Subject: Plug-in current transformer, 250/5 A

We build low-voltage switchboards and need a plug-in current transformer to feed 5 A meters. Our fitters push it over a dead busbar or a cable, which serves as the primary. We expect to use 100,000 a year.

The rating is 250/5 A, 5 VA, 50 Hz, class 1 and FS5 to IEC 61869-2, with 300 A continuous. The highest system voltage is 1.2 kV and the test is 6 kV for one minute. We ask for 14 mm over surfaces from the primary to the secondary, and to any metal that a hand can reach.

It must take bars of 30 x 10, 25 x 12 and 20 x 20 mm, flat or on edge, and cables up to 25 mm. On a bar it must hold itself straight. On a cable it stands on a 35 mm rail to EN 60715 (34.7 to 35.3 mm wide) and comes on and off the rail by hand. Please pack a spare of any loose mounting part.

Our busbars are 70 mm apart. Without the rail mounting, the unit may be at most 70 mm wide, 95 mm high and 60 mm along the conductor, at every setting. It may weigh 350 g with everything in the pack.

Meter wires are copper, 1.5 to 4 mm², solid or stranded. They must stay tight without being revisited, release with a 3.5 x 0.5 mm blade and pass the pull-out test of IEC 60999-1 (40, 50 and 60 N on 1.5, 2.5 and 4 mm²). The fitter must be able to short the secondary before the meter's wires come off. Fingers must not reach live secondary parts. The air is at -5 to 50 °C in use and -25 to 70 °C in store.

Our instrument-transformer works will build it at assembly benches. The housing has to close in one press stroke, and housing parts cannot be machined after forming.

# The design

## What the meter and the bar ask

At 5 A, 5 VA is a burden of 0.2 ohm. The ratio needs about 50 turns. The largest bar, 30 x 10 on edge or flat, sets the window; the 70 mm bar spacing sets the width. The housing sees three loads: the bar clamp, the blade in the terminals and the pull on the wires.

| Choice | Taken | Alternative | Why it loses |
|---|---|---|---|
| Core | wound ring | stacked frame | flux crosses the grain in some legs and meets joints; the error budget is only 1 % |
| Ratio trim | one of two parallel wires a turn short | single wire, one turn short | shifts the ratio 2 %, not 1 % |
| Bar clamp | a screw at each face | one screw | it presses 4 mm outside the window, so the bar tilts by its play |
| Meter terminal | cage spring | screw clamp | needs retightening as strands settle |
| Rail foot | separate clip | foot on the housing | up to 7.9 mm taller on every busbar unit; a broken foot scraps a sealed one |

## Steel between the window and the side wall

The window's farthest corner is 15.9 mm from the axis. Insulation takes the radius to about 18.5, so the finished coil has a 38.2 bore. Its outside is 55.6, inside a housing 60 wide with 1.5 walls. Winding, tape and edge caps use part of that ring and leave 4.6 mm of steel. Along the axis the same sum leaves 26 mm.

With 96 % fill the steel section is 115 mm². The coil is 3.5 m of two 1.0 mm wires, about 0.05 ohm warm, so it must give 5 x 0.25 = 1.25 V. Flux density is 1.25 / (4.44 x 50 x 50 x 115e-6) = 0.98 T. At five times rated current it would need 4.9 T; the steel saturates near 2 T, which protects the meter.

Magnetising takes an estimated 0.5 to 1.3 % of the ampere-turns. Fifty full turns would leave all of that as negative error. Taking one turn off one wire gives 49.5 turns and adds 1 %, for +0.5 to -0.3 %. Doubling the steel would also cut the error, but adds 130 g to 270 g and breaks the mass limit.

With their enamel, the 99 wires need about 105 mm of the 124 mm round the bore, so one layer is enough.

## Keeping 1.2 kV off the coil

The front shell carries a 1.2 mm tube right through the coil. The rear shell's collar laps the tube. From bar to coil the path is 1.2 + 11.9 + 1.7 = 14.8 mm, or 14.2 with the coil pushed against its centring ribs. This ignores the weld that closes the joint.

The shells meet 8 mm from the rear face. Ridges at the seam and at the tube's end melt in one ultrasonic stroke. The second weld ties the two faces together against the clamp screws; snap latches round the rim would leave the middle free.

## Holding the bar

The coil fills the depth between the faces, so the screws stand outside them, in bosses that bring the depth to 52 mm. The window is stepped for all three bars both ways. A 30 mm bar has 0.3 mm of play at the tube's rear end and 1.0 at the front, from 0.6° of draft.

Each 4 x 34 thread-forming screw has 8.7 mm of formed thread. Its insulating cap travels from 46.7 to 26.4 mm above the base. A 30 mm bar on edge tops out at 46.35, and a thin bar lying flat rests at 26.35. At 0.5 N·m the push is about 450 N (lever of pitch and friction about 1.1 mm).

## Meter wires that stay tight

Each pole has an entry on both faces, so a shorting link goes into the free pair first. A stainless cage spring pulls the wire up against a tinned copper bar. The spring's toe lies on the same bar, so plastic carries none of the clamping force. A blade from the front or the top opens it 2.7 mm.

Contact force on 1.5 mm² is an estimated 25 N. Friction on two sides holds 2 x 0.45 x 25 = 22 N of the 40 required. The window's sheared edge must bite for the rest. Two cross grooves, 0.2 deep, are stamped into the bar's underside at each end, opposite that edge, so that the wire is gripped from both sides; whether edge and grooves together hold the 40, 50 and 60 N is still to be tested. Friction leaves them about 18, 23 and 26 N to find; that bite has to be worked out first, and the cage spring made stiffer if it falls short.

## Standing on a rail

The clip snaps into slots in the base: two fixed hooks on one face, two ramped catches on the other. Below, one rail lip enters two jaws and pushes back a leaf spring until the other lip passes a claw. From jaw back to claw tip is 35.6 mm, which admits the 35.3 rail.

## Pieces

| Piece | Material | Process and what it asks |
|---|---|---|
| Deep and cover shell | PC V0 | injection moulded; 0.6° draft, cored boss, pins for the screw bore |
| Ring core | grain-oriented steel 0.27 | strip wound, spot welded, annealed; plain ring |
| Core caps (2) | PA6 V0 | injection moulded; both alike |
| Winding, tape | enamelled copper, polyester | shuttle wound; free bore |
| Pads (2) | foam | die cut; 1.6 squeezed to 1.2 |
| Terminal bodies (2) | PA6 V0 | injection moulded; open on one side, a slide at each end |
| Current bars (2) | copper ETP, tinned | stamped, grooves coined; inside bends of one thickness |
| Cage springs (4) | stainless 301 | stamped; bow radius over five thicknesses |
| Pressure caps (2) | PA6-GF30 V0 | injection moulded; crush ribs |
| Rail clips (2) | PC V0 | injection moulded; openings over claw and leaf, side slides |
| Labels (2) | polyester film | die cut |

At 100,000 a year every moulded and stamped piece earns its own tool. Clamp screws and silicone sleeves are bought.

## Order at the bench

1. Hook two springs on each current bar and slide the terminal body over them.
2. Cap the core, wind it, trim the ratio, tape it and sleeve the tails.
3. Clinch and solder the tails into the terminals' forked tags.
4. Put a pad, the coil with its terminals and the second pad into the deep shell.
5. Fit the cover and weld. Test, then label.
6. Drive the screws from above and press on their caps from below.
7. Pack with two rail clips, one of them the spare.

## Check against the brief

| Target | Verdict |
|---|---|
| Class 1 at 5 VA | to be tested; estimate +0.5 to -0.3 % |
| FS5 | met by calculation; saturates near twice rated current |
| 300 A continuous | to be tested; 6 A gives 3.8 A/mm² and 1.8 W in the coil |
| 6 kV for a minute | to be tested |
| 14 mm, bar to secondary | 14.2 as drawn, but not shown with the tolerances of moulding and weld depth; these must be summed, and the collar lengthened if they take more than 0.2 |
| 14 mm, bar to touchable metal | **missed**: about 8 mm over the pressure cap to the clamp screw |
| Bars and 25 mm cable | met; the round opening is 25.7 |
| Held straight on the bar | to be tested after heat ageing |
| 70 x 95 x 60 mm | met: 60.1 x 85.6 (screws raised) x 52 |
| 350 g | met, about 270 g |
| Wire sizes and blade | to be tested; a stranded 4 mm² wire, 2.7 across, just fills the opening, so the spring's stroke and its stop in the terminal body must be reworked to leave play |
| Shorting before the meter's wires come off | met; each pole has a second entry |
| Wires tight for good, pull-out | **missed** by friction alone; to be tested on samples with the grooved bar |
| Finger safety | met; terminal openings are under 8 mm, the test finger is 12 |
| Rail 34.7 to 35.3, by hand | widths met; hand forces to be tested |
| Spare of the loose part | met; two clips in each pack |
| -5 to 50 °C, store -25 to 70 °C | to be tested |
| One closing stroke, no machining | met |

Weak spots; I accept all but the first two:

- The clamp screws may be touched only with the bar dead. A cap long enough for 14 mm would block the 30 mm bar on edge. The screws must be moulded in glass-filled polyamide instead; their size and a moulded thread in the boss, tight enough to keep their setting, have to be worked out.
- The window's corners carry an estimated 57 MPa until the polycarbonate relaxes, which lowers the clamping force. This is near its yield, and a crack would open the coil's insulation: the new screws' torque must be set to what the corners bear for good, and the hold tested.
- The leaf presses the rail with only about 2.5 N, roughly the unit's weight, so an upright rail needs end stops.
- The welded unit cannot be repaired.
- The drafted base makes it lean 0.6° on a table.

The model that follows still has the steel clamp screws and their full torque. Both hold up its release, and so do the cage spring's stroke, the tolerance sum for the 14 mm to the secondary and the pull-out test.

design.py (build123d, millimetres) builds the pieces and their assembly, and ends with product, the parts list, where each made piece names the folder of its shop programs. Its other words: bodies: what moves as one, the first standing still; joins: how the copies of a body hold; joints: a tree, each at 0 in the pose drawn; flexible: thin and springy; stops: copies that meet at the end of a range; order: each copy with the way it comes from, and how far; show: about six seconds of the product at work; beside: lies by the product; flexes: a piece that bends as the hinge; in_place: wound, tied or threaded where it sits; yearly: how many are made in a year; spec: the ratings, loads, sizes and flows of such a product; tools: tool points with their payload.

FILE: design.py
"""Plug-in current transformer 250/5 A with spring terminals, and two clips for a 35 mm rail."""
from math import cos, radians, sqrt, tan

from build123d import *


DRAFT, PLAY = 0.6, 0.1
FOOT = (Align.CENTER, Align.MIN)
STAND = (Align.CENTER, Align.CENTER, Align.MIN)
HANG = (Align.CENTER, Align.CENTER, Align.MAX)

# Housing; the faces lie at y = -FACE and +FACE
WIDTH, TOP, FACE, WALL, SEAM = 60, 78.4, 16.5, 1.5, 8.5
CORNER_R, EDGE_R, THIN_WALL = 1.5, 0.8, 1.1
TONGUE_T, REBATE_T, REBATE_H, MELT, TUBE_T, COLLAR_T, COLLAR_L = 0.6, 0.75, 1, 0.3, 1.2, 1, 12  # joints between the shells
RIDGE_TIP, RIDGE_ANGLE = 0.2, 30  # energy director under the tube's end
ARCH_W, ARCH_TOP, ARCH_BEVEL_Z, ARCH_RIM_Y, BED_Y, BED_DEPTH = 31, 80.9, 76.9, 13.8, 13, 0.4
GROOVE_X, GROOVE_W, GROOVE_Y, GROOVE_Z, SEAL_D, SEAL_Z = 16.6, 3.4, 15, 73.6, 1.6, 75.2
AXIS_Z, DISC_D, DISC_H = 31.5, 57, 1
BARS, CABLE_D, MOUTH, STEP_R = [(30.3, 10.3), (25.3, 12.3), (20.3, 20.3)], 25.7, 0.6, 0.3  # CT window for bar 30x10
RIB_PITCH, RIB_W, RIB_DEPTH, RIB_FIELDS = 1.25, 0.8, 0.3, [(6.3, 14), (39.2, 13)]
PANEL_Z, PANEL_W, PANEL_TOP_W, PANEL_DEPTH = 64.6, 24.4, 30.6, 0.4
MARK_X, MARK_Z, MARK_H, MARK_RIM, FIELD_DEPTH = 12, 60.4, 6.7, 0.6, 0.2
DISC_FIELDS = [(-14.3, 15.3, 8.2, 5.2), (15, 15.3, 11.2, 5.2), (0, 9.2, 18.6, 6)]  # x, z, width, height
SLOT_X, SLOT_W, SLOT_H, SLOT_DEPTH, LEDGE_Z, LEDGE_TOP, LEDGE_R = 20.3, 15.4, 1.4, 5.5, 1.2, 2.8, 0.15
PARTITION_Z, BAY_W, ROOT_R, LEDGE_RAMP, LEDGE_RISE, COIL_SEAT_D = 58, 7.8, 0.4, 0.6, 1.3, 37.2
INNER = FACE - WALL
FLOOR = INNER + DISC_H

# Busbar clamp
SCREW_Y, BOSS_W, BOSS_R, BOSS_Y, BOSS_Z, BOSS_TOP = 21.5, 11, 5, 26, 52.2, 75.3
NECK_Z, NECK_H, NECK_DEPTH, BOSS_EDGE, WELL_D, GUSSET_H = 53.9, 1.3, 0.8, 0.5, 6.6, 1.3
SEAT_Z, PILOT_D, LEAD_IN, RECESS_D, CAP_RECESS = 62.9, 3.4, 1, 7.4, 1
SCREW_D, SCREW_L, ROOT_D, PITCH, HEAD_D, HEAD_H = 4, 34, 2.5, 1.8, 5.6, 2.4
BARE_TURNS, THREAD_W, DRIVE_W, CAP_D, CAP_H = 6, 0.6, 1, 7, 6.5
POINT_D, POINT_L, CAP_FLOOR, CAP_BORE = 3.3, 2.5, 2.5, 3.5  # the cap turns on the screw's flat dog point
CRUSH_RIBS, CRUSH_D = 3, 3.1
SCREW_Z, THREAD_L = BOSS_TOP - HEAD_H, SCREW_L - POINT_L
CAP_Z = SCREW_Z - SCREW_L - CAP_FLOOR

# Terminal body; heights count from the wire's axis
TERM_X, TERM_Z, TERM_W, TERM_TOP, TERM_TOP_Y = 23.3, 61.1, 7.2, 17.2, 12.5
NOSE_Y, NOSE_LOW, NOSE_TIP, NOSE_HIGH = 18.5, -5.4, 11.3, 14.4
FUNNEL_D, ENTRY_D, TOOL_Z, TOOL_W, TOP_SLOT_Y, TOP_SLOT_W = 5.8, 4.8, 6.7, 4.4, 7, 3.2
NOSE_BEVEL, TOP_SLOT_R = 0.4, 1
TERM_LOW, TERM_WALL, BULGE, BULGE_TOP, WEB_T, HEADROOM, SHELF_Y, SHELF_L, SHELF_W = -6, 0.9, 1, 11.3, 0.8, 0.4, 9.3, 2.4, 1.1
ROOM_Y, PIT_Y, PIT_Z, WIRE_LOW, STOP_Y, TIP_ROOM_Y, TIP_ROOM_Z = 15.7, 10.8, -5, -2, 4.8, 16.4, 2.6
THROAT_LOW, THROAT_HIGH, THROAT_Y, GUIDE_Y, GUIDE_Z, GUIDE_W = 6, 7.1, 14.6, 10.9, 8.8, 1.6  # blade guides
POCKETS = [[(0, 10.5), (3, 11.4), (7, 11.2), (4.6, 15.6), (0, 15.6)],  # y, z
           [(12.4, 10.5), (15.7, 10.5), (15.7, 13.2), (13, 13.2), (11.4, 15), (10.7, 15)],
           [(4, -5), (9.8, -5), (9.8, -3), (4, -3)]]

# Current bar and cage spring
# The spring presses with 10 N shut and 25, 30, 38 N on 1.5, 2.5, 4 mm2; a blade opens it 2.7 with 50 N, at 0.7 % of strain
STRIP_W, BAR_T, BAR_Z, BAR_Y, TONGUE_W, TIP_Y, TIP_ANGLE, TIP_L = 7, 1, 0.8, 13, 2.9, 14.4, 25, 1
TAG_W, TAG_LOW, FORK_W, FORK_Z, RELIEF_X, RELIEF_W, PUNCH_R = 5.4, -11.1, 2.3, -9.1, 1, 1.2, 0.5
BITES, BITE_DEPTH = (13.4, 14.1), 0.2  # grooves where the cage's edge presses the wire
SPRING_T, BOW_R, BOW_Y, BACK_L, BACK_ANGLE, CREST_R, LEG_L, LEG_W, LEG_ANGLE = 0.6, 3.4, 4.5, 6.5, 9, 4, 5.9, 5.2, 5
HEEL_L, TOE_L, CAGE_W, CAGE_H, CAGE_R, PINCH, FREE_ANGLE = 8, 2.2, 3.2, 4.8, 0.3, 0.1, 4
CREST = Vector(BACK_L, BOW_R - CREST_R).rotate(Axis.Z, -BACK_ANGLE)
BOW_Z = BAR_Z + BAR_T - PINCH + SPRING_T + BOW_R  # toe and window's edge pinch the empty bar

# Coil: 50 turns on 115 mm2 of steel run at 0.98 T into 5 VA
# One of the two wires stops a turn short: this adds 1 % against the 0.5 to 1.3 % that magnetise the core
TURNS, STRANDS, WIRE_D, AMPS, COIL_GAP = 50, 2, 1, 5, 2
CORE_ID, CORE_OD, CORE_W, CORE_PLAY = 42.3, 51.5, 26, 0.25
CORE_CAP_T, CORE_CAP_H, LAYER, TAPE_T = 0.6, 4, 1.1, 0.1
TAIL_D, TAIL_R, TAIL_PEAK, TAIL_KNEE = 2.2, 2, Vector(2.4, 32.8), Vector(23, TERM_Z + FORK_Z - AXIS_Z)
SLEEVE_D, SLEEVE_L, PAD_ID, PAD_OD, PAD_T = 3, 19, 40, 53, 1.6
CORE_R, BUILD = (CORE_OD + CORE_ID) / 4, (CORE_OD - CORE_ID) / 2
CAPPED = (BUILD + 2 * (CORE_CAP_T + CORE_PLAY), CORE_W + 2 * CORE_CAP_T)

# Labels
LABEL_T, RATING_W, RATING_L, CODE_W, CODE_H, CODE_Z, LABEL_R = 0.15, 23, 25.4, 15, 29, 41, 1
ARCH_R = ((ARCH_W / 2) ** 2 + (ARCH_TOP - TOP) ** 2) / (2 * (ARCH_TOP - TOP))
BED_R = ARCH_R - BED_DEPTH

# Rail clip; the transformer stands on z = 0
CLIP_W, CLIP_T, CLIP_HOLE, LAND = 50, 2.5, 12.5, 0.4
TAB_W, TAB_R, TAB_ROOT_R, TAB_NEAR, TAB_FAR = 24, 2, 1, -21.2, 25.3
HOOK_W, HOOK_T, HOOK_H, HOOK_REACH, CATCH_REACH, RAMP_H, FIN_T, FIN_H = 11.8, 1.6, 4, 1.1, 0.8, 4.7, 1, 5.8
CLAW_W, CLAW_H, CLAW_Y, CLAW_SLOT_W = 14.6, 7.9, -17.4, 16
LEAF_W, LEAF_T, LEAF_R, LEAF_TOP, HATCH_W, HATCH_NEAR, HATCH_FAR = 12, 1.1, 1, -0.8, 14, 15, 22.3
RAIL_W, RAIL_SLOT, RAIL_REACH, JAW_REACH = 35, 1.3, 1.2, 1.6  # DIN foot for rail 35 to EN 60715
JAW_X, JAW_W, JAW_T, LEAF_PRELOAD, LEAF_STROKE, LEAF_LEAN = 9.5, 4.6, 2.6, 0.55, 1.7, 35  # for rails of 34.7 to 35.3
CLIP_L = 2 * (FACE + PLAY + HOOK_T)
LIP_Z, RAIL_EDGE = -CLIP_T - RAIL_SLOT, CLAW_Y + PLAY + RAIL_W


def at(y):
    """A plane across the window's axis that faces the front."""
    return Plane.XZ.offset(-y)


def drafted(part, amount, angle=DRAFT, mode=Mode.ADD):
    """Extrudes the part's open sketch, with walls that lean in by the angle."""
    plane = part.pending_face_planes[0]
    prisms = extrude(amount=amount, mode=Mode.PRIVATE).solids()
    lean = angle if amount > 0 else -angle
    add([p.draft(p.faces() - p.faces().filter_by(plane), plane, lean) for p in prisms], mode=mode)


def window_prism(y, length, grow=0, flare=DRAFT):
    """The stepped window, larger by grow all round, widening from y toward the front."""
    with BuildPart() as prism:
        for w, h in sorted({*BARS, *[bar[::-1] for bar in BARS]}):
            with BuildSketch(at(y)), Locations((0, AXIS_Z)):
                RectangleRounded(w + 2 * grow, h + 2 * grow, grow + STEP_R)
            drafted(prism, length, -flare)
        with BuildSketch(at(y)), Locations((0, AXIS_Z)):
            Circle(CABLE_D / 2 + grow)
        drafted(prism, length, -flare)
    return prism.part


def window_mouth(length, grow=0):
    """The chamfer at the face of a window that has widened over this length."""
    return window_prism(MOUTH + PLAY - FACE - DISC_H, MOUTH + PLAY, grow + length * tan(radians(DRAFT)) - PLAY, 45)


def room_outline():
    """The inside of the housing at the seam."""
    side, step = WIDTH / 2 - WALL, SLOT_X - SLOT_W / 2 - WALL
    outer, inner, low = TERM_X - BAY_W / 2, GROOVE_X - GROOVE_W / 2 - WALL, GROOVE_Z - WALL
    with BuildSketch() as outline:
        with BuildLine():
            half = Polyline((0, WALL), (step, WALL), (step, LEDGE_TOP), (side, LEDGE_TOP), (side, TOP - WALL),
                            (outer, TOP - WALL), (outer, low), (inner, low), (inner, TOP - WALL))
            mirror(half, Plane.YZ)
            ThreePointArc((inner, TOP - WALL), (0, ARCH_TOP - BED_DEPTH - WALL), (-inner, TOP - WALL))
        make_face()
    return outline.sketch


def arch_bevel():
    """The wedge that slopes the arch's end back from the face."""
    with BuildPart() as wedge:
        with BuildSketch(Plane.YZ):
            Polygon((-FACE, ARCH_BEVEL_Z), (-ARCH_RIM_Y, ARCH_TOP + PLAY), (-FACE, ARCH_TOP + PLAY), align=None)
        extrude(amount=ARCH_W / 2, both=True)
    return wedge.part


def joint_band(thickness):
    """The weld joint's track along the base, the sides and the arch."""
    with BuildSketch() as band:
        offset(room_outline(), thickness, kind=Kind.INTERSECTION)
        add(room_outline(), mode=Mode.SUBTRACT)
        with Locations((0, TOP)), GridLocations(2 * TERM_X, 0, 2, 1):
            Rectangle(3 * BAY_W, 2 * BAY_W, mode=Mode.SUBTRACT)
    return band.sketch


def tongue(seam, height, thickness):
    """The step that sets the shells to each other."""
    with BuildPart() as step:
        with BuildSketch(at(seam)):
            add(joint_band(thickness))
        extrude(amount=height)
    return step.part


def shell_room(seam):
    """What is hollow in a shell, from the seam to the inside of its face."""
    with BuildPart() as room:
        with BuildSketch(at(seam)):
            add(room_outline())
            # Partitions shut the open sides of the terminals
            with Locations((0, PARTITION_Z)), GridLocations(2 * TERM_X - BAY_W - THIN_WALL, 0, 2, 1):
                Rectangle(THIN_WALL, GROOVE_Z - PARTITION_Z, align=FOOT, mode=Mode.SUBTRACT)
        drafted(room, seam + INNER)
        fillet(room.faces().sort_by(Axis.Y)[0].edges().filter_by_position(Axis.Z, 0, BOSS_Z), ROOT_R)
        # Openings for the terminals' tops
        with BuildSketch(at(seam)), Locations((0, TOP)), GridLocations(2 * TERM_X, 0, 2, 1):
            Rectangle(BAY_W, 4 * WALL)
        drafted(room, seam + TERM_TOP_Y + PLAY)
        # Walls round the base slots and behind the arch's bevel
        with BuildSketch(at(-INNER)), GridLocations(2 * (SLOT_X + WALL / 2), 0, 2, 1):
            Rectangle(SLOT_W + 2.5 * WALL, LEDGE_TOP + SLOT_H + THIN_WALL, align=FOOT)
        drafted(room, -SLOT_DEPTH, mode=Mode.SUBTRACT)
        add(Pos(0, WALL, -WALL / 2) * arch_bevel(), mode=Mode.SUBTRACT)
        # Hollows behind the disc and the boss
        with BuildSketch(at(-INNER)), Locations((0, AXIS_Z)):
            Circle(DISC_D / 2 - EDGE_R)
        drafted(room, DISC_H, 45)
        for width, high, depth in ((BOSS_W - 2 * WALL, BOSS_TOP, WALL), (WELL_D, SEAT_Z, 2 * WALL)):
            with BuildSketch(at(-INNER)), Locations((0, NECK_Z + NECK_H)):
                Rectangle(width, high - WALL - NECK_Z - NECK_H, align=FOOT)
            drafted(room, depth, 3)
    return room.part


def shell(seam):
    """What both shells share: walls, face, disc, terminal openings and screw boss."""
    with BuildPart() as body:
        with BuildSketch(at(seam)) as outline:
            Rectangle(WIDTH, TOP, align=FOOT)
            fillet(outline.vertices().group_by(Axis.Y)[-1], CORNER_R)
            with BuildLine():
                arch = ThreePointArc((ARCH_W / 2, TOP), (0, ARCH_TOP), (-ARCH_W / 2, TOP))
                Line(arch @ 1, arch @ 0)
            make_face()
        drafted(body, seam + FACE)
        rim = body.faces().sort_by(Axis.Y)[0].edges()
        fillet(rim.filter_by(lambda e: e.center().Z > WALL), EDGE_R)
        add(arch_bevel(), mode=Mode.SUBTRACT)
        # Base: a ledge and a slot on each side take the rail clip's hooks
        with BuildSketch(at(seam)), GridLocations(2 * SLOT_X, 0, 2, 1):
            Rectangle(SLOT_W - 4 * PLAY, 2 * LEDGE_Z)
        drafted(body, seam + FACE, -DRAFT, Mode.SUBTRACT)
        with BuildSketch(at(-FACE)), Locations((0, LEDGE_TOP)), GridLocations(2 * SLOT_X, 0, 2, 1):
            Rectangle(SLOT_W, SLOT_H, align=FOOT)
        drafted(body, -SLOT_DEPTH, mode=Mode.SUBTRACT)
        noses = body.faces().sort_by(Axis.Y)[0].edges().filter_by(Axis.X)
        fillet(noses.filter_by_position(Axis.Z, LEDGE_TOP - PLAY, LEDGE_TOP + PLAY), LEDGE_R)
        # A ramp under each ledge spreads the clip's catches
        for x in (-SLOT_X, SLOT_X):
            with BuildSketch(Plane.YZ.offset(x)), Locations((-FACE, LEDGE_Z)):
                Polygon((0, 0), (LEDGE_RAMP, 0), (0, LEDGE_RISE), align=None)
            extrude(amount=SLOT_W / 2 - 2 * PLAY, both=True, mode=Mode.SUBTRACT)
        # Ribs, the panel behind the boss, and the fields beside the terminals
        with BuildSketch(Plane.YZ):
            with Locations([(-FACE, z + i * RIB_PITCH) for z, count in RIB_FIELDS for i in range(count)]):
                Polygon((0, -RIB_W / 2), (RIB_DEPTH, 0), (0, RIB_W / 2), align=None)
        extrude(amount=WIDTH / 2, both=True, mode=Mode.SUBTRACT)
        with BuildSketch(at(-FACE)):
            Polygon((-PANEL_W / 2, PANEL_Z), (PANEL_W / 2, PANEL_Z), (PANEL_TOP_W / 2, TOP), (-PANEL_TOP_W / 2, TOP), align=None)
        drafted(body, -PANEL_DEPTH, 45, Mode.SUBTRACT)
        with BuildSketch(at(-FACE)), Locations((0, MARK_Z)):
            with GridLocations(WIDTH, 0, 2, 1):
                SlotOverall(WIDTH - 2 * MARK_X, MARK_H)
            with GridLocations(2 * TERM_X, 0, 2, 1):
                Rectangle(TERM_W + 2 * MARK_RIM, MARK_H, mode=Mode.SUBTRACT)
        extrude(amount=-FIELD_DEPTH, mode=Mode.SUBTRACT)
        # Disc with its three fields
        with BuildSketch(at(RIB_DEPTH - FACE)), Locations((0, AXIS_Z)):
            Circle(DISC_D / 2)
        drafted(body, RIB_DEPTH + DISC_H, 3)
        fillet(body.edges().sort_by(Axis.Y)[0], EDGE_R)
        with BuildSketch(at(-FACE - DISC_H)):
            for x, z, w, h in DISC_FIELDS:
                with Locations((x, z)):
                    RectangleRounded(w, h, LABEL_R)
        extrude(amount=-FIELD_DEPTH, mode=Mode.SUBTRACT)
        # Screw boss: collar, neck and barrel, on two gussets
        for low, high, inset in ((BOSS_Z, NECK_Z, 0), (NECK_Z, NECK_Z + NECK_H, NECK_DEPTH), (NECK_Z + NECK_H, BOSS_TOP, 0)):
            with BuildPart() as tier:
                with BuildSketch(at(PANEL_DEPTH - FACE)), Locations((0, low - inset)):
                    Rectangle(BOSS_W - 2 * inset, high - low + 2 * inset, align=FOOT)
                drafted(tier, BOSS_Y - inset - FACE + PANEL_DEPTH)
                fillet(tier.edges().group_by(Axis.Y)[0].filter_by(Axis.Z), BOSS_R - inset)
                if not inset:
                    fillet(tier.faces().sort_by(Axis.Z)[-1].edges().sort_by(Axis.Y)[1:], BOSS_EDGE)
        for x in (2 * PLAY - BOSS_W / 2, BOSS_W / 2 - 2 * PLAY - THIN_WALL):
            with BuildSketch(Plane.YZ.offset(x)):
                Polygon((-SCREW_Y, BOSS_Z), (-FACE - DISC_H, BOSS_Z - GUSSET_H), (-FACE - DISC_H, BOSS_Z), align=None)
            extrude(amount=THIN_WALL)
        with BuildSketch(Plane.XY.offset(SEAT_Z)), Locations((0, -SCREW_Y)):
            Circle(WELL_D / 2)
        drafted(body, BOSS_TOP - SEAT_Z, -DRAFT, Mode.SUBTRACT)
        with Locations((0, -SCREW_Y, BOSS_Z)):
            Cylinder(PILOT_D / 2, SEAT_Z - BOSS_Z, align=STAND, mode=Mode.SUBTRACT)
            Cylinder(RECESS_D / 2, CAP_RECESS, align=STAND, mode=Mode.SUBTRACT)
        with Locations((0, -SCREW_Y, SEAT_Z)):
            Cone(PILOT_D / 2, SCREW_D / 2 + PLAY, LEAD_IN, align=HANG, mode=Mode.SUBTRACT)
        # Top: the label's bed, and grooves and wire holes for a sealing cover
        with BuildSketch(at(seam)), Locations((0, ARCH_TOP - ARCH_R)):
            Rectangle(2 * GROOVE_X, ARCH_R + WALL, align=FOOT)
            Circle(BED_R, mode=Mode.SUBTRACT)
        extrude(amount=seam + BED_Y, mode=Mode.SUBTRACT)
        with BuildSketch(Plane.XY.offset(ARCH_TOP)), GridLocations(2 * GROOVE_X, 0, 2, 1):
            Rectangle(GROOVE_W, 2 * GROOVE_Y)
        drafted(body, GROOVE_Z - ARCH_TOP, 1, Mode.SUBTRACT)
        with BuildSketch(at(-FACE)), Locations((0, SEAL_Z)), GridLocations(2 * GROOVE_X, 0, 2, 1):
            Circle(SEAL_D / 2)
        extrude(amount=-2 * WALL, mode=Mode.SUBTRACT)
        add(shell_room(seam), mode=Mode.SUBTRACT)
        # Openings for the terminals' noses
        with BuildSketch(at(-INNER)), Locations((0, TERM_Z + NOSE_LOW)), GridLocations(2 * TERM_X, 0, 2, 1):
            Rectangle(TERM_W + 2 * PLAY, NOSE_HIGH - NOSE_LOW + 2 * PLAY, align=FOOT)
        drafted(body, WALL, -DRAFT, Mode.SUBTRACT)
    return body.part


def make_deep_shell():
    """The front shell; its tube runs through the whole coil and keeps the busbar off it."""
    length = FLOOR + FACE + DISC_H
    with BuildPart() as deep:
        add(shell(SEAM))
        add(window_prism(FLOOR - PLAY, 2 * FLOOR, TUBE_T))
        # Four ribs on the tube centre the coil for the cover's collar
        for plane in (Plane.XY.offset(AXIS_Z), Plane((0, 0, AXIS_Z), x_dir=(0, 0, -1), z_dir=(1, 0, 0))):
            with BuildPart() as ribs:
                with BuildSketch(plane) as side, Locations((0, -FLOOR)):
                    Trapezoid(COIL_SEAT_D, FLOOR, 90 - DRAFT, align=FOOT)
                    chamfer(side.vertices().group_by(Axis.Y)[-1], 2 * WALL)
                extrude(amount=THIN_WALL / 2, both=True)
                draft(ribs.faces().filter_by(plane), at(0), -DRAFT)
        add(window_prism(FLOOR, length), mode=Mode.SUBTRACT)
        add(window_mouth(length - MOUTH), mode=Mode.SUBTRACT)
        add(tongue(SEAM, REBATE_H, REBATE_T), mode=Mode.SUBTRACT)
    return deep.part


def make_cover_shell():
    """The rear shell, drawn facing the front; its collar laps the tube's end"""
    shift, tip = REBATE_T - TONGUE_T, COLLAR_L - FLOOR
    gap = TUBE_T + COLLAR_L * tan(radians(DRAFT)) + shift
    with BuildPart() as cover:
        add(shell(-SEAM))
        add(window_prism(tip - LEAD_IN, COLLAR_L - LEAD_IN, gap + COLLAR_T))
        add(window_prism(tip, LEAD_IN, gap + COLLAR_T / 2, 25))
        add(window_prism(tip, COLLAR_L, gap, -DRAFT), mode=Mode.SUBTRACT)
        # The opening is wider by the seam's play, so that the tube alone sizes the window
        add(window_prism(-FLOOR, WALL, shift), mode=Mode.SUBTRACT)
        add(window_mouth(WALL - MOUTH, shift), mode=Mode.SUBTRACT)
        add(tongue(-SEAM, -REBATE_H, TONGUE_T))
        # The energy director on the tongue's tip melts into the rebate's floor
        with BuildSketch(at(REBATE_H - SEAM)):
            add(joint_band(TONGUE_T))
        drafted(cover, -MELT, 35)
        # A second one melts into the tube's end, which ties the two faces together against the screws' pull
        height, track = PLAY + MELT, (shift + TUBE_T) / 2
        with BuildPart():
            add(window_prism(height - FLOOR, height, track + RIDGE_TIP / 2, RIDGE_ANGLE))
            add(window_prism(height - FLOOR, height, track - RIDGE_TIP / 2, -RIDGE_ANGLE), mode=Mode.SUBTRACT)
    return cover.part


def terminal_blank():
    """The terminal's outside, from its open side at -x."""
    with BuildPart() as blank:
        with BuildSketch(Plane.YZ.offset(-TERM_W / 2)):
            Polygon((0, TERM_LOW), (INNER - PLAY, TERM_LOW), (INNER - PLAY, NOSE_LOW), (NOSE_Y - 1, NOSE_LOW),
                    (NOSE_Y, NOSE_LOW + 1), (NOSE_Y, NOSE_TIP), (FACE - 0.5, NOSE_HIGH), (TERM_TOP_Y + 1, NOSE_HIGH),
                    (TERM_TOP_Y, NOSE_HIGH + 1), (TERM_TOP_Y, TERM_TOP), (0, TERM_TOP), align=None)
            mirror(about=Plane.YZ)
        drafted(blank, TERM_W)
        # The back wall bulges, so that the springs lie in line with the entries
        with BuildSketch(Plane.YZ.offset(-TERM_W / 2)), Locations((0, TERM_LOW)):
            Rectangle(2 * (INNER - PLAY), BULGE_TOP - TERM_LOW, align=FOOT)
        drafted(blank, TERM_W + BULGE)
        # The noses narrow where they stand out of the housing
        with BuildSketch():
            Polygon((TERM_W / 2, FACE), (TERM_W / 2, NOSE_Y), (TERM_W / 2 - NOSE_BEVEL, NOSE_Y), align=None)
            mirror(about=Plane.YZ)
            mirror(about=Plane.XZ)
        extrude(amount=TERM_TOP, both=True, mode=Mode.SUBTRACT)
    return blank.part


def terminal_entries():
    """The wire funnel and the tool opening of the front end."""
    with BuildPart() as entries:
        # The floor lifts the blade onto the spring's crest, and the roof holds it down there
        with BuildSketch(Plane.YZ):
            Polygon((-NOSE_Y, TOOL_Z - TOOL_W / 2), (-ROOM_Y, THROAT_LOW), (PLAY - THROAT_Y, THROAT_LOW + PLAY),
                    (PLAY - THROAT_Y, THROAT_HIGH), (-NOSE_Y, TOOL_Z + TOOL_W / 2), align=None)
        extrude(amount=TOOL_W / 2, both=True)
        draft(entries.faces().filter_by(Axis.X), at(-NOSE_Y), -4)
        for d, depth, angle in ((FUNNEL_D, 1.5, 30), (ENTRY_D, NOSE_Y - ROOM_Y + PLAY, 11)):
            with BuildSketch(at(-NOSE_Y)):
                Circle(d / 2)
            drafted(entries, -depth, angle)
    return entries.part


def terminal_hollows():
    """The section of the spring chambers, the tag's channel and the pockets that keep the walls even"""
    seat, bar_top, channel = BAR_Z - PLAY / 2, BAR_Z + BAR_T + PLAY / 2, TAG_W / 2 + 3 * PLAY
    slot_in, slot_out = TOP_SLOT_Y - TOP_SLOT_W / 2, TOP_SLOT_Y + TOP_SLOT_W / 2
    over_bow = BOW_Z + (BOW_R + SPRING_T + HEADROOM) / cos(radians(BACK_ANGLE))
    ceiling = [(y, over_bow + (BOW_Y - y) * tan(radians(BACK_ANGLE))) for y in (ROOM_Y, WEB_T / 2)]
    with BuildSketch() as hollows:
        # A web backs the bow; the leg bars the entry and sinks into a pit, whose floor ends the stroke
        Polygon((WEB_T / 2, seat), (STOP_Y, seat), (STOP_Y, WIRE_LOW), (PIT_Y, WIRE_LOW), (PIT_Y, PIT_Z),
                (ROOM_Y - 2, PIT_Z), (ROOM_Y, PIT_Z + 2), *ceiling, align=None)
        fillet(hollows.vertices().sort_by_distance(ceiling[0])[0], CREST_R + SPRING_T + HEADROOM)
        fillet(hollows.vertices().sort_by_distance(ceiling[1])[0], BOW_R + SPRING_T)
        Polygon((0, TERM_LOW - 1), (channel, TERM_LOW - 1), (channel, bar_top), (0, bar_top), align=None)
        Polygon((ROOM_Y, seat), (TIP_ROOM_Y, BAR_Z), (TIP_ROOM_Y, TIP_ROOM_Z), (ROOM_Y, TIP_ROOM_Z), align=None)
        # The top slot narrows and leads the blade onto the crest
        Polygon((GUIDE_Y - GUIDE_W / 2, GUIDE_Z), (GUIDE_Y + GUIDE_W / 2, GUIDE_Z), (slot_out, TERM_TOP),
                (slot_out, TERM_TOP + 1), (slot_in - 1, TERM_TOP + 1), (slot_in - 1, TERM_TOP), (slot_in, TERM_TOP - 0.3), align=None)
        fillet(hollows.vertices().sort_by_distance((slot_in, TERM_TOP))[0], TOP_SLOT_R)
        for pocket in POCKETS:
            Polygon(*pocket, align=None)
        mirror(about=Plane.YZ)
    return hollows.sketch


def terminal_room():
    """What the core forms from the open side: it goes deeper into the bulge, and right through at the top slots."""
    side, depth, hollows = Plane.YZ.offset(-TERM_W / 2), TERM_W - TERM_WALL, terminal_hollows()
    with BuildPart() as room:
        for reach, half, low, high in ((depth, NOSE_Y, TERM_LOW - 1, TERM_TOP + 1),
                                       (depth + BULGE, INNER - PLAY - TERM_WALL, TERM_LOW - 1, BULGE_TOP - TERM_WALL),
                                       (TERM_W, NOSE_Y, TERM_TOP - WALL, TERM_TOP + 1)):
            with BuildSketch(side):
                add(hollows)
                with Locations((0, low)):
                    Rectangle(2 * half, high - low, align=FOOT, mode=Mode.INTERSECT)
            drafted(room, reach)
        # A shelf under the bar's edge takes the screwdriver's push
        with BuildSketch(side.offset(depth + BULGE)), Locations((0, WIRE_LOW)), GridLocations(2 * SHELF_Y, 0, 2, 1):
            Rectangle(SHELF_L, BAR_Z - WIRE_LOW, align=FOOT)
        drafted(room, -SHELF_W, mode=Mode.SUBTRACT)
    return room.part


def make_terminal_body():
    with BuildPart() as body:
        add(terminal_blank())
        add(terminal_room(), mode=Mode.SUBTRACT)
        entries = terminal_entries()
        with PolarLocations(0, 2):
            add(entries, mode=Mode.SUBTRACT)
    return body.part


def make_current_bar():
    """A tongue at each end passes through a spring; a forked solder tag reaches down out of the terminal body."""
    middle, r = BAR_Z + BAR_T / 2, 1.5 * BAR_T
    tag = STRIP_W / 2 - BAR_T / 2
    with BuildPart() as bar:
        with BuildLine(Plane.YZ):
            Line((0, middle), (TIP_Y, middle))
            bend = CenterArc((TIP_Y, middle + r), r, -90, TIP_ANGLE)
            Line(bend @ 1, bend @ 1 + (bend % 1) * TIP_L)
        with BuildSketch(Plane.XZ), Locations((0, middle)):
            Rectangle(TONGUE_W, BAR_T)
        sweep()
        mirror(about=Plane.XZ)
        with BuildSketch(Plane.XY.offset(BAR_Z)):
            RectangleRounded(STRIP_W, 2 * BAR_Y, PUNCH_R)
        extrude(amount=BAR_T)
        with BuildSketch(Plane.XY.offset(BAR_Z)), Locations((RELIEF_X, 0)):
            RectangleRounded(STRIP_W, TAG_W + 2 * RELIEF_W, PUNCH_R, align=(Align.MIN, Align.CENTER))
        extrude(amount=BAR_T, mode=Mode.SUBTRACT)
        with BuildLine(Plane.XZ):
            FilletPolyline((0, middle), (tag, middle), (tag, TAG_LOW), radius=r)
        with BuildSketch(Plane.YZ), Locations((0, middle)):
            Rectangle(TAG_W, BAR_T)
        sweep()
        with BuildSketch(Plane.YZ), Locations((0, TAG_LOW)):
            SlotCenterToCenter(2 * (FORK_Z - TAG_LOW), FORK_W, rotation=90)
        extrude(amount=STRIP_W, mode=Mode.SUBTRACT)
        # Cross grooves under the tongues grip the wire from above
        with BuildSketch(Plane.YZ), Locations([(side * y, BAR_Z) for side in (-1, 1) for y in BITES]):
            Polygon((-BITE_DEPTH, 0), (BITE_DEPTH, 0), (0, BITE_DEPTH), align=None)
        extrude(amount=TONGUE_W, both=True, mode=Mode.SUBTRACT)
    return bar.part


def make_cage_spring():
    """Heel, bow, back and windowed leg as they sit on the bar, about the bow's centre; the window's edge bites the wire."""
    r = BOW_R + SPRING_T / 2
    with BuildPart() as spring:
        with BuildLine(Plane.YZ):
            bow = CenterArc((0, 0), r, 270, -180 - BACK_ANGLE)
            crest = CenterArc((CREST.X, CREST.Y), CREST_R + SPRING_T / 2, 90 - BACK_ANGLE, BACK_ANGLE - 90 - LEG_ANGLE)
            Line(bow @ 1, crest @ 0)
            Line(crest @ 1, crest @ 1 + (crest % 1) * LEG_L)
            wide, narrow = (bow @ 1).Y, (crest @ 0).Y
        with BuildSketch(Plane.XZ), Locations((0, -r)):
            Rectangle(STRIP_W, SPRING_T)
        sweep()
        # Back and heel narrow away from the bow, which spreads the strain
        with BuildSketch():
            Polygon((STRIP_W / 2, wide), (STRIP_W / 2, ROOM_Y), (LEG_W / 2, ROOM_Y), (LEG_W / 2, narrow), align=None)
            mirror(about=Plane.YZ)
        extrude(amount=ROOM_Y, both=True, mode=Mode.SUBTRACT)
        with BuildSketch(at(narrow)), Locations((0, BAR_Z + PINCH - BOW_Z)):
            RectangleRounded(CAGE_W, CAGE_H, CAGE_R, align=FOOT)
        extrude(amount=-ROOM_Y, mode=Mode.SUBTRACT)
        # The toe lies on the bar right into the window, so that no plastic carries the clamping force
        with BuildSketch(Plane.XY.offset(-r)):
            Polygon((0, 0), (STRIP_W / 2, 0), (TONGUE_W / 2, HEEL_L), (TONGUE_W / 2, HEEL_L + TOE_L), (0, HEEL_L + TOE_L), align=None)
            mirror(about=Plane.YZ)
        extrude(amount=SPRING_T / 2, both=True)
    return spring.part


def make_ring_core():
    with BuildPart() as core:
        Cylinder(CORE_OD / 2, CORE_W)
        Hole(CORE_ID / 2)
    return core.part


def make_core_cap():
    """A channel that keeps the wire off the core's edges; its floor lies on z = 0."""
    with BuildPart() as cap:
        with BuildSketch(Plane.XZ) as section, Locations((CORE_R, CORE_CAP_T - CORE_CAP_H)):
            Trapezoid(CAPPED[0], CORE_CAP_H, 90 - DRAFT, align=FOOT)
            fillet(section.vertices().group_by(Axis.Y)[-1], CORE_CAP_T)
            Trapezoid(BUILD + 2 * CORE_PLAY, CORE_CAP_H - CORE_CAP_T, 90 - DRAFT, align=FOOT, mode=Mode.SUBTRACT)
            fillet(section.vertices(Select.LAST).group_by(Axis.Y)[-1], 2 * PLAY)
        revolve()
    return cap.part


def wrapping(under, over):
    """A layer round the capped core, between two distances from it."""
    with BuildPart() as layer:
        with BuildSketch(Plane.XZ), Locations((CORE_R, 0)):
            for grow, mode in ((over, Mode.ADD), (under, Mode.SUBTRACT)):
                RectangleRounded(CAPPED[0] + 2 * grow, CAPPED[1] + 2 * grow, CORE_CAP_T + grow, mode=mode)
        revolve()
    return layer.part


def tails():
    start = sqrt((CORE_R + CAPPED[0] / 2 + LAYER / 2) ** 2 - TAIL_PEAK.X ** 2)
    end = (TERM_X + STRIP_W / 2 + WIRE_D / 2 + PLAY, TAIL_KNEE.Y)
    with BuildPart() as wires:
        with BuildLine():
            FilletPolyline((TAIL_PEAK.X, start), TAIL_PEAK, TAIL_KNEE, end, radius=TAIL_R)
        with BuildSketch(at(start)), Locations((TAIL_PEAK.X, 0)):
            Circle(TAIL_D / 2)
        sweep()
        # Behind the fork the two wires are clinched apart, so that the solder carries no pull
        with Locations(end):
            Cylinder(WIRE_D / 2, TAG_W)
        mirror(about=Plane.YZ)
    return wires.part


def make_winding():
    with BuildPart() as winding:
        add(wrapping(0, LAYER))
        with Locations((0, CORE_R)):
            Box(COIL_GAP, CORE_R, CORE_W, mode=Mode.SUBTRACT)
        add(tails())
    return winding.part


def make_tape_wrap():
    with BuildPart() as tape:
        add(wrapping(LAYER, LAYER + TAPE_T))
        add(tails(), mode=Mode.SUBTRACT)
    return tape.part


def make_lead_sleeve():
    with BuildPart() as sleeve:
        Cylinder(SLEEVE_D / 2, SLEEVE_L, align=STAND)
        Hole(TAIL_D / 2)
    return sleeve.part


def make_pad():
    with BuildPart() as pad:
        Cylinder(PAD_OD / 2, PAD_T, align=STAND)
        Hole(PAD_ID / 2)
    return pad.part


def make_clamp_screw():
    with BuildPart() as turn:
        with BuildLine():
            Helix(PITCH, PITCH, SCREW_D / 2)
        with BuildSketch(Plane.XZ), Locations((SCREW_D / 2, 0)):
            Trapezoid(THREAD_W, (SCREW_D - ROOT_D) / 2 + PLAY, 75, rotation=-90, align=(Align.CENTER, Align.MAX))
        sweep(is_frenet=True)
    with BuildPart() as screw:
        Cylinder(HEAD_D / 2, HEAD_H, align=STAND)
        fillet(screw.edges().sort_by(Axis.Z)[-1], EDGE_R)
        with Locations((0, 0, HEAD_H)):
            Box(HEAD_D, DRIVE_W, HEAD_H / 2, align=HANG, mode=Mode.SUBTRACT)
        Cylinder(ROOT_D / 2, SCREW_L, rotation=(0, 0, 90), align=HANG)
        with Locations([(0, 0, THREAD_W / 2 + PLAY + i * PITCH - THREAD_L) for i in range(BARE_TURNS)]):
            add(turn.part)
        Cylinder(SCREW_D / 2, THREAD_L - BARE_TURNS * PITCH - THREAD_W - 2 * PLAY, align=HANG)
        with Locations((0, 0, -SCREW_L)):
            Cylinder(POINT_D / 2, POINT_L, align=STAND)
    return screw.part


def make_pressure_cap():
    with BuildPart() as cap:
        with BuildSketch(Plane.XY.offset(CAP_H)):
            Circle(CAP_D / 2)
        drafted(cap, -CAP_H)
        fillet(cap.edges().sort_by(Axis.Z)[0], 0.4)
        with Locations((0, 0, CAP_H)):
            Hole(SCREW_D / 2 + PLAY, CAP_H - CAP_FLOOR - POINT_L)
        # The bore clears the dog point; only crush ribs grip it, so that the glass-filled wall is not stretched
        with BuildSketch(Plane.XY.offset(CAP_FLOOR)):
            Circle(CAP_BORE / 2)
            with PolarLocations(CRUSH_D / 2, CRUSH_RIBS):
                Rectangle(CAP_BORE, CAP_BORE, rotation=-45, align=Align.MIN, mode=Mode.SUBTRACT)
        extrude(amount=POINT_L, mode=Mode.SUBTRACT)
        with Locations((0, 0, CAP_FLOOR + POINT_L)):
            Cone(CRUSH_D / 2 - PLAY, CAP_BORE / 2 + PLAY, LEAD_IN / 2, align=HANG, mode=Mode.SUBTRACT)
    return cap.part


def finger(x, width, *profile):
    """A hook of the rail clip from its side profile; its ends lean in, away from the plate."""
    with BuildPart() as hook:
        with BuildSketch(Plane.YZ.offset(x)):
            Polygon(*profile, align=None)
        extrude(amount=width / 2, both=True)
        draft(hook.faces().filter_by(Axis.X), Plane.XY, DRAFT if hook.part.center().Z > 0 else -DRAFT)
    return hook.part


def hook_throats(length):
    """The room for the housing's ledges under the two hooks of one side."""
    with BuildPart() as throats:
        with BuildSketch(Plane.YZ.offset(CLIP_W / 2 - HOOK_W)) as section:
            Rectangle(CLIP_L - 2 * HOOK_T, LEDGE_TOP + PLAY, align=FOOT)
            chamfer(section.vertices().group_by(Axis.Y)[0], ROOT_R)
            Rectangle(CLIP_L - 2 * (HOOK_T + 2 * HOOK_REACH), HOOK_H, align=FOOT, mode=Mode.SUBTRACT)
        drafted(throats, length, -DRAFT)
    return throats.part


def foot_throats(length):
    """At +x, the room for the rail's lip in the jaw, whose back ends the stroke, and the room inside the leaf spring."""
    with BuildPart() as throats:
        with BuildSketch(Plane.YZ.offset(JAW_X - JAW_W / 2)) as section, Locations((RAIL_EDGE + LEAF_STROKE, LIP_Z)):
            Rectangle(LEAF_STROKE + JAW_REACH + LAND, RAIL_SLOT, align=(Align.MAX, Align.MIN))
            chamfer(section.vertices().group_by(Axis.X)[-1], 2 * PLAY)
        drafted(throats, length, -DRAFT)
        with BuildSketch(Plane.YZ) as section, Locations((HATCH_FAR - PLAY, LEAF_T - CLAW_H)):
            Rectangle(TAB_FAR - HATCH_FAR - LEAF_T, CLAW_H - CLIP_T - LEAF_T, align=Align.MIN)
            fillet(section.vertices().group_by(Axis.X)[-1], LEAF_R)
        drafted(throats, length + JAW_X, -DRAFT)
    return throats.part


def leaf_spring():
    """A U that hangs from the far tab; its slanted leg rides up on the rail's edge, so that the whole U bends"""
    near, far = RAIL_EDGE - LEAF_PRELOAD, TAB_FAR - PLAY / 2
    foot = near + (CLAW_H - CLIP_T) * tan(radians(LEAF_LEAN))
    knee, heel = (LEAF_T * tan(radians(bend / 2)) for bend in (LEAF_LEAN, 90 - LEAF_LEAN))
    with BuildPart() as leaf:
        with BuildSketch(Plane.YZ) as section:
            Polygon((near, LEAF_TOP), (near, -CLIP_T), (foot, -CLAW_H), (far - PLAY / 2, -CLAW_H), (far, -CLIP_T),
                    (HATCH_FAR, -CLIP_T), (HATCH_FAR, LEAF_T - CLAW_H), (foot + heel, LEAF_T - CLAW_H),
                    (near + LEAF_T, knee - CLIP_T), (near + LEAF_T, LEAF_TOP), align=None)
            fillet(section.vertices().group_by(Axis.Y)[1].sort_by(Axis.X)[0], LEAF_R)
            fillet(section.vertices().group_by(Axis.Y)[0], LEAF_R + LEAF_T)
        extrude(amount=LEAF_W / 2, both=True)
        draft(leaf.faces().filter_by(Axis.X), Plane.XY, -DRAFT)
    return leaf.part


def make_rail_clip():
    """Four hooks catch in the housing's base slots; below, a leaf spring keeps the rail under a claw and two jaws."""
    end = CLIP_L / 2
    tip, catch = end - HOOK_T - HOOK_REACH, end - HOOK_T - CATCH_REACH
    with BuildPart() as clip:
        with BuildSketch() as plate:
            with Locations((0, TAB_NEAR)):
                RectangleRounded(TAB_W, TAB_FAR - TAB_NEAR, TAB_R, align=FOOT)
            Rectangle(CLIP_W, CLIP_L)
            fillet(plate.vertices().sort_by_distance((0, 0))[:4], TAB_ROOT_R)
            Circle(CLIP_HOLE / 2, mode=Mode.SUBTRACT)
        drafted(clip, -CLIP_T)
        with BuildSketch():
            with Locations((0, CLAW_Y)):
                Rectangle(CLAW_SLOT_W, RAIL_REACH + 2 * PLAY, align=FOOT)
            with Locations((0, HATCH_NEAR)):
                Rectangle(HATCH_W, HATCH_FAR - HATCH_NEAR, align=FOOT)
        drafted(clip, -CLIP_T, mode=Mode.SUBTRACT)
        # Fixed hooks at the near end, ramped ones with a release fin at the far end; they give 0.6 as the plate bows
        for x in ((HOOK_W - CLIP_W) / 2, (CLIP_W - HOOK_W) / 2):
            add(finger(x, HOOK_W, (-tip, 0), (-end, 0), (PLAY - end, HOOK_H), (-tip - LAND, HOOK_H), (-tip, HOOK_H - LAND)))
            add(finger(x, HOOK_W, (catch, 0), (end, 0), (end - PLAY, FIN_H), (end - PLAY - FIN_T, FIN_H),
                       (end - 2 * PLAY - FIN_T, RAMP_H), (catch, LEDGE_TOP + LAND)))
        throats = hook_throats(HOOK_W)
        with PolarLocations(0, 2):
            add(throats, mode=Mode.SUBTRACT)
        add(finger(0, CLAW_W, (TAB_NEAR + PLAY, -CLIP_T), (TAB_NEAR + 2 * PLAY, -CLAW_H), (CLAW_Y - 1, -CLAW_H),
                   (CLAW_Y + RAIL_REACH, LIP_Z - 1), (CLAW_Y + RAIL_REACH, LIP_Z), (CLAW_Y + PLAY, LIP_Z), (CLAW_Y + PLAY / 2, -CLIP_T)))
        # One lip goes into the jaws and is pushed against the leaf until the other passes the claw
        nose, back = RAIL_EDGE - JAW_REACH, RAIL_EDGE + LEAF_STROKE + JAW_T
        for x in (-JAW_X, JAW_X):
            add(finger(x, JAW_W, (nose, -CLIP_T), (nose, LIP_Z - 1), (back - JAW_T, -CLAW_H), (back - PLAY, -CLAW_H), (back, -CLIP_T)))
        add(leaf_spring())
        throats = foot_throats(CLIP_W / 2)
        add([throats, throats.mirror(Plane.YZ)], mode=Mode.SUBTRACT)
    return clip.part


def make_rating_label():
    """It follows the arch, with its underside's middle at the origin."""
    with BuildPart() as label:
        with BuildSketch(Plane.XZ), Locations((0, -BED_R)):
            Circle(BED_R + LABEL_T)
            Circle(BED_R, mode=Mode.SUBTRACT)
        extrude(amount=RATING_L, both=True)
        with BuildSketch():
            RectangleRounded(RATING_W, RATING_L, LABEL_R)
        extrude(amount=RATING_W, both=True, mode=Mode.INTERSECT)
    return label.part


def make_code_label():
    with BuildPart() as label:
        with BuildSketch():
            RectangleRounded(CODE_H, CODE_W, LABEL_R)
        extrude(amount=LABEL_T)
    return label.part

TERMINALS = [Pos(TERM_X, 0, TERM_Z), Pos(-TERM_X, 0, TERM_Z) * Rot(Z=180)]
SPRINGS = [place * Rot(Z=turn) * Pos(0, BOW_Y, BOW_Z) for place in TERMINALS for turn in (0, 180)]
COIL = Pos(0, 0, AXIS_Z) * Rot(X=90)
ENDS = [COIL, COIL * Rot(X=180)]
SLEEVE = Plane(TAIL_KNEE, z_dir=TAIL_PEAK - TAIL_KNEE).location * Pos(Z=TAIL_R / 2)
SCREWS = [(0, -SCREW_Y), (0, SCREW_Y)]
CLIPS = [Pos(28.4, -64.8, CLAW_H) * Rot(Z=220.4), Pos(44.7, -92.5, 13.15) * Rot(10.5, 8.3, 17.3)]

if __name__ == "__main__":
    terminal_body, current_bar, cage_spring = make_terminal_body(), make_current_bar(), make_cage_spring()
    core_cap, lead_sleeve, pad = make_core_cap(), make_lead_sleeve(), make_pad()
    clamp_screw, pressure_cap, rail_clip = make_clamp_screw(), make_pressure_cap(), make_rail_clip()
    assembly = Compound(children=[
        Location() * make_deep_shell(),  # Deep shell-1
        Rot(Z=180) * make_cover_shell(),  # Cover shell-1
        COIL * make_ring_core(),  # Ring core-1
        *[end * Pos(Z=CORE_W / 2) * core_cap for end in ENDS],  # Core cap
        COIL * make_winding(),  # Winding-1
        COIL * make_tape_wrap(),  # Tape wrap-1
        *[Rot(Z=turn) * COIL * SLEEVE * lead_sleeve for turn in (0, 180)],  # Lead sleeve
        *[end * Pos(Z=FLOOR - PAD_T) * pad for end in ENDS],  # Pad
        *[place * terminal_body for place in TERMINALS],  # Terminal body
        *[place * current_bar for place in TERMINALS],  # Current bar
        *[place * cage_spring for place in SPRINGS],  # Cage spring
        *[Pos(x, y, SCREW_Z) * Rot(Z=25) * clamp_screw for x, y in SCREWS],  # Clamp screw
        *[Pos(x, y, CAP_Z) * pressure_cap for x, y in SCREWS],  # Pressure cap
        Pos(Z=ARCH_TOP - BED_DEPTH) * make_rating_label(),  # Rating label-1
        Pos(-WIDTH / 2, SEAM, CODE_Z) * Rot(Z=DRAFT) * Pos(Y=-SEAM) * Rot(Y=-90) * make_code_label(),  # Code label-1
        *[place * rail_clip for place in CLIPS],  # Rail clip
    ])

UP = 360 * (BOSS_Z + CAP_RECESS - CAP_H - CAP_Z) / PITCH
DOWN = 360 * (SEAT_Z - SCREW_Z) / PITCH
CLAMPS = {"front screw": (1, "Deep shell-1"), "rear screw": (2, "Cover shell-1")}
STROKE = 12.3  # degrees that open a cage 2.7, for a stranded wire of 4 mm2
CAGES = dict(enumerate(SPRINGS, 1))
GREY, RED = "#e2e3e1 plastic", "#cf3a27 plastic"

product = {
    "name": "Plug-in current transformer 250/5 A",
    "yearly": 100000,
    "pieces": {
        "Deep shell": {"folder": "deep_shell", "material": "PC V0", "finish": GREY},
        "Cover shell": {"folder": "cover_shell", "material": "PC V0", "finish": GREY},
        "Ring core": {"folder": "ring_core", "material": "grain-oriented electrical steel", "finish": "steel"},
        "Core cap": {"folder": "core_cap", "material": "PA6 V0", "finish": "black plastic"},
        "Winding": {"folder": "winding", "material": "copper winding", "finish": "copper"},
        "Tape wrap": {"folder": "tape_wrap", "material": "insulation winding", "finish": "yellow plastic"},
        "Lead sleeve": {"bought": "insulating sleeve 2.2 x 0.4 wall, 19 long", "material": "silicone", "finish": "black rubber", "grams": 0.07},
        "Pad": {"folder": "pad", "material": "foam", "finish": "dark grey plastic"},
        "Terminal body": {"folder": "terminal_body", "material": "PA6 V0", "finish": RED},
        "Current bar": {"folder": "current_bar", "material": "copper ETP", "finish": "tin"},
        "Cage spring": {"folder": "cage_spring", "material": "stainless spring steel 301", "finish": "stainless steel", "flexible": True},
        "Clamp screw": {"bought": "thread-forming screw for plastics 4 x 34, slotted, dog point, zinc plated", "material": "steel",
                        "finish": "zinc steel", "grams": 2.1,
                        "threads": [{"male": True, "d": SCREW_D, "pitch": -PITCH, "from": [0, 0, 0], "to": [0, 0, -THREAD_L]}]},
        "Pressure cap": {"folder": "pressure_cap", "material": "PA6-GF30 V0", "finish": RED},
        "Rating label": {"folder": "rating_label", "material": "polyester film", "finish": "#b9bfc6 plastic", "flexible": True},
        "Code label": {"folder": "code_label", "material": "polyester film", "finish": "#b9bfc6 plastic", "flexible": True},
        "Rail clip": {"folder": "rail_clip", "material": "PC V0", "finish": GREY},
    },
    "bodies": {"housing": ["Deep shell-1"],
               **{name: [f"Clamp screw-{n}", f"Pressure cap-{n}"] for name, (n, _) in CLAMPS.items()},
               **{f"cage {n}": [f"Cage spring-{n}"] for n in CAGES}},
    "joins": [
        ["Cover shell-1", "Deep shell-1", "weld"],  # ultrasonic, at the seam and the tube's end in one stroke
        # Tape, pads and labels are self-adhesive
        ["Tape wrap-1", "Winding-1", "glue"], ["Pad-1", "Deep shell-1", "glue"], ["Pad-2", "Tape wrap-1", "glue"],
        ["Rating label-1", "Deep shell-1", "glue"], ["Rating label-1", "Cover shell-1", "glue"], ["Code label-1", "Deep shell-1", "glue"],
        *[[f"Current bar-{n}", "Winding-1", "solder"] for n in (1, 2)],  # soft solder, by iron
        *[[f"Cage spring-{n}", f"Current bar-{(n + 1) // 2}", "clamp"] for n in (1, 2, 3, 4)],
        *[[f"Pressure cap-{n}", f"Clamp screw-{n}", "press"] for n in (1, 2)],
    ],
    # Each screw keeps its setting by the grip of the thread that it has formed in the boss
    "joints": [{"name": name, "type": "screw", "on": "housing", "moves": name, "at": [*SCREWS[n - 1], SEAT_Z], "axis": [0, 0, 1],
                "pitch": PITCH, "range": [DOWN, UP]} for name, (n, _) in CLAMPS.items()]
    # A cage's heel stays on the bar: only back and leg swing, until the leg's tip meets the pit's floor
    + [{"name": f"cage {n}", "type": "hinge", "on": "housing", "moves": f"cage {n}", "at": (place * Pos(Y=-BOW_R - SPRING_T / 2)).position,
        "axis": -place.x_axis.direction, "range": [0, STROKE], "flexes": f"Cage spring-{n}"} for n, place in CAGES.items()],
    "stops": [{"joint": name, "at": end, "between": [f"{piece}-{n}", boss]}
              for name, (n, boss) in CLAMPS.items() for end, piece in ((DOWN, "Clamp screw"), (UP, "Pressure cap"))],
    "order": [
        # Each spring is held open while its window goes over the bar's tip
        *[{"group": f"terminal {n}", "steps": [
            {"put": [f"Current bar-{n}"]},
            *[{"put": [f"Cage spring-{cage}"], "path": [[0, 2 * way, 0], [0, 2 * way, 2], [0, 10 * way, 2]]}
              for cage, way in ((2 * n - 1, side), (2 * n, -side))],
            {"put": [f"Terminal body-{n}"], "from": [side, 0, 0], "travel": 15}]} for n, side in ((1, 1), (2, -1))],
        {"group": "coil", "steps": [
            {"put": ["Ring core-1"]},
            {"put": ["Core cap-1"], "from": [0, -1, 0], "travel": 10},
            {"put": ["Core cap-2"], "from": [0, 1, 0], "travel": 10},
            {"put": ["Winding-1"], "in_place": "wound"},
            {"put": ["Tape wrap-1"], "in_place": "wound"},
            {"put": ["Lead sleeve-1", "Lead sleeve-2"], "in_place": "threaded"},
            *[{"put": [f"@terminal {n}"], "from": [0, 0, 1], "travel": 20} for n in (1, 2)]]},
        {"put": ["Deep shell-1"]},
        {"put": ["Pad-1"], "from": [0, 1, 0], "travel": 40},
        {"put": ["@coil"], "from": [0, 1, 0], "travel": 40},
        {"put": ["Pad-2"], "from": [0, 1, 0], "travel": 10},
        {"put": ["Cover shell-1"], "from": [0, 1, 0], "travel": 20},
        {"put": ["Rating label-1"], "from": [0, 0, 1], "travel": 10},
        {"put": ["Code label-1"], "from": [-1, 0, 0], "travel": 10},
        {"put": ["Clamp screw-1", "Clamp screw-2"], "from": [0, 0, 1], "travel": 45},  # turned in
        {"put": ["Pressure cap-1", "Pressure cap-2"], "from": [0, 0, -1], "travel": 45},
        {"put": ["Rail clip-1"], "from": [0, 0, 1], "travel": 20},
        {"put": ["Rail clip-2"], "from": [0, 0, 1], "travel": 20},
    ],
    "show": [{"move": {"front screw": UP, "rear screw": UP}, "seconds": 2.2},
             {"move": {"front screw": 0, "rear screw": 0}, "seconds": 2.2},
             {"move": {"cage 2": STROKE, "cage 3": STROKE}, "seconds": 0.8},
             {"move": {"cage 2": 0, "cage 3": 0}, "seconds": 0.8}],
    "beside": ["Rail clip-1", "Rail clip-2"],
    # Volts, amps and kA are the busbar's, the terminals carry 5 A; celsius is for storage, -5 to 50 in use
    "spec": {"volts": 1200, "amps": 250, "hz": 50, "ka": 15, "bil_kv": 12, "watts_lost": 1.3, "cooling": "AN", "ip": 20, "grams": 270,
             "celsius": [-25, 70],
             "mates": [["Deep shell-1", "CT window 30"], ["Rail clip-1", "DIN foot"]],
             # Both screws are loosened, with the bar dead and unbolted at one end
             "swap": {"pull": [0, -1, 0], "grip": "Deep shell-1", "release": "front screw", "live": False, "tools": True}},
}
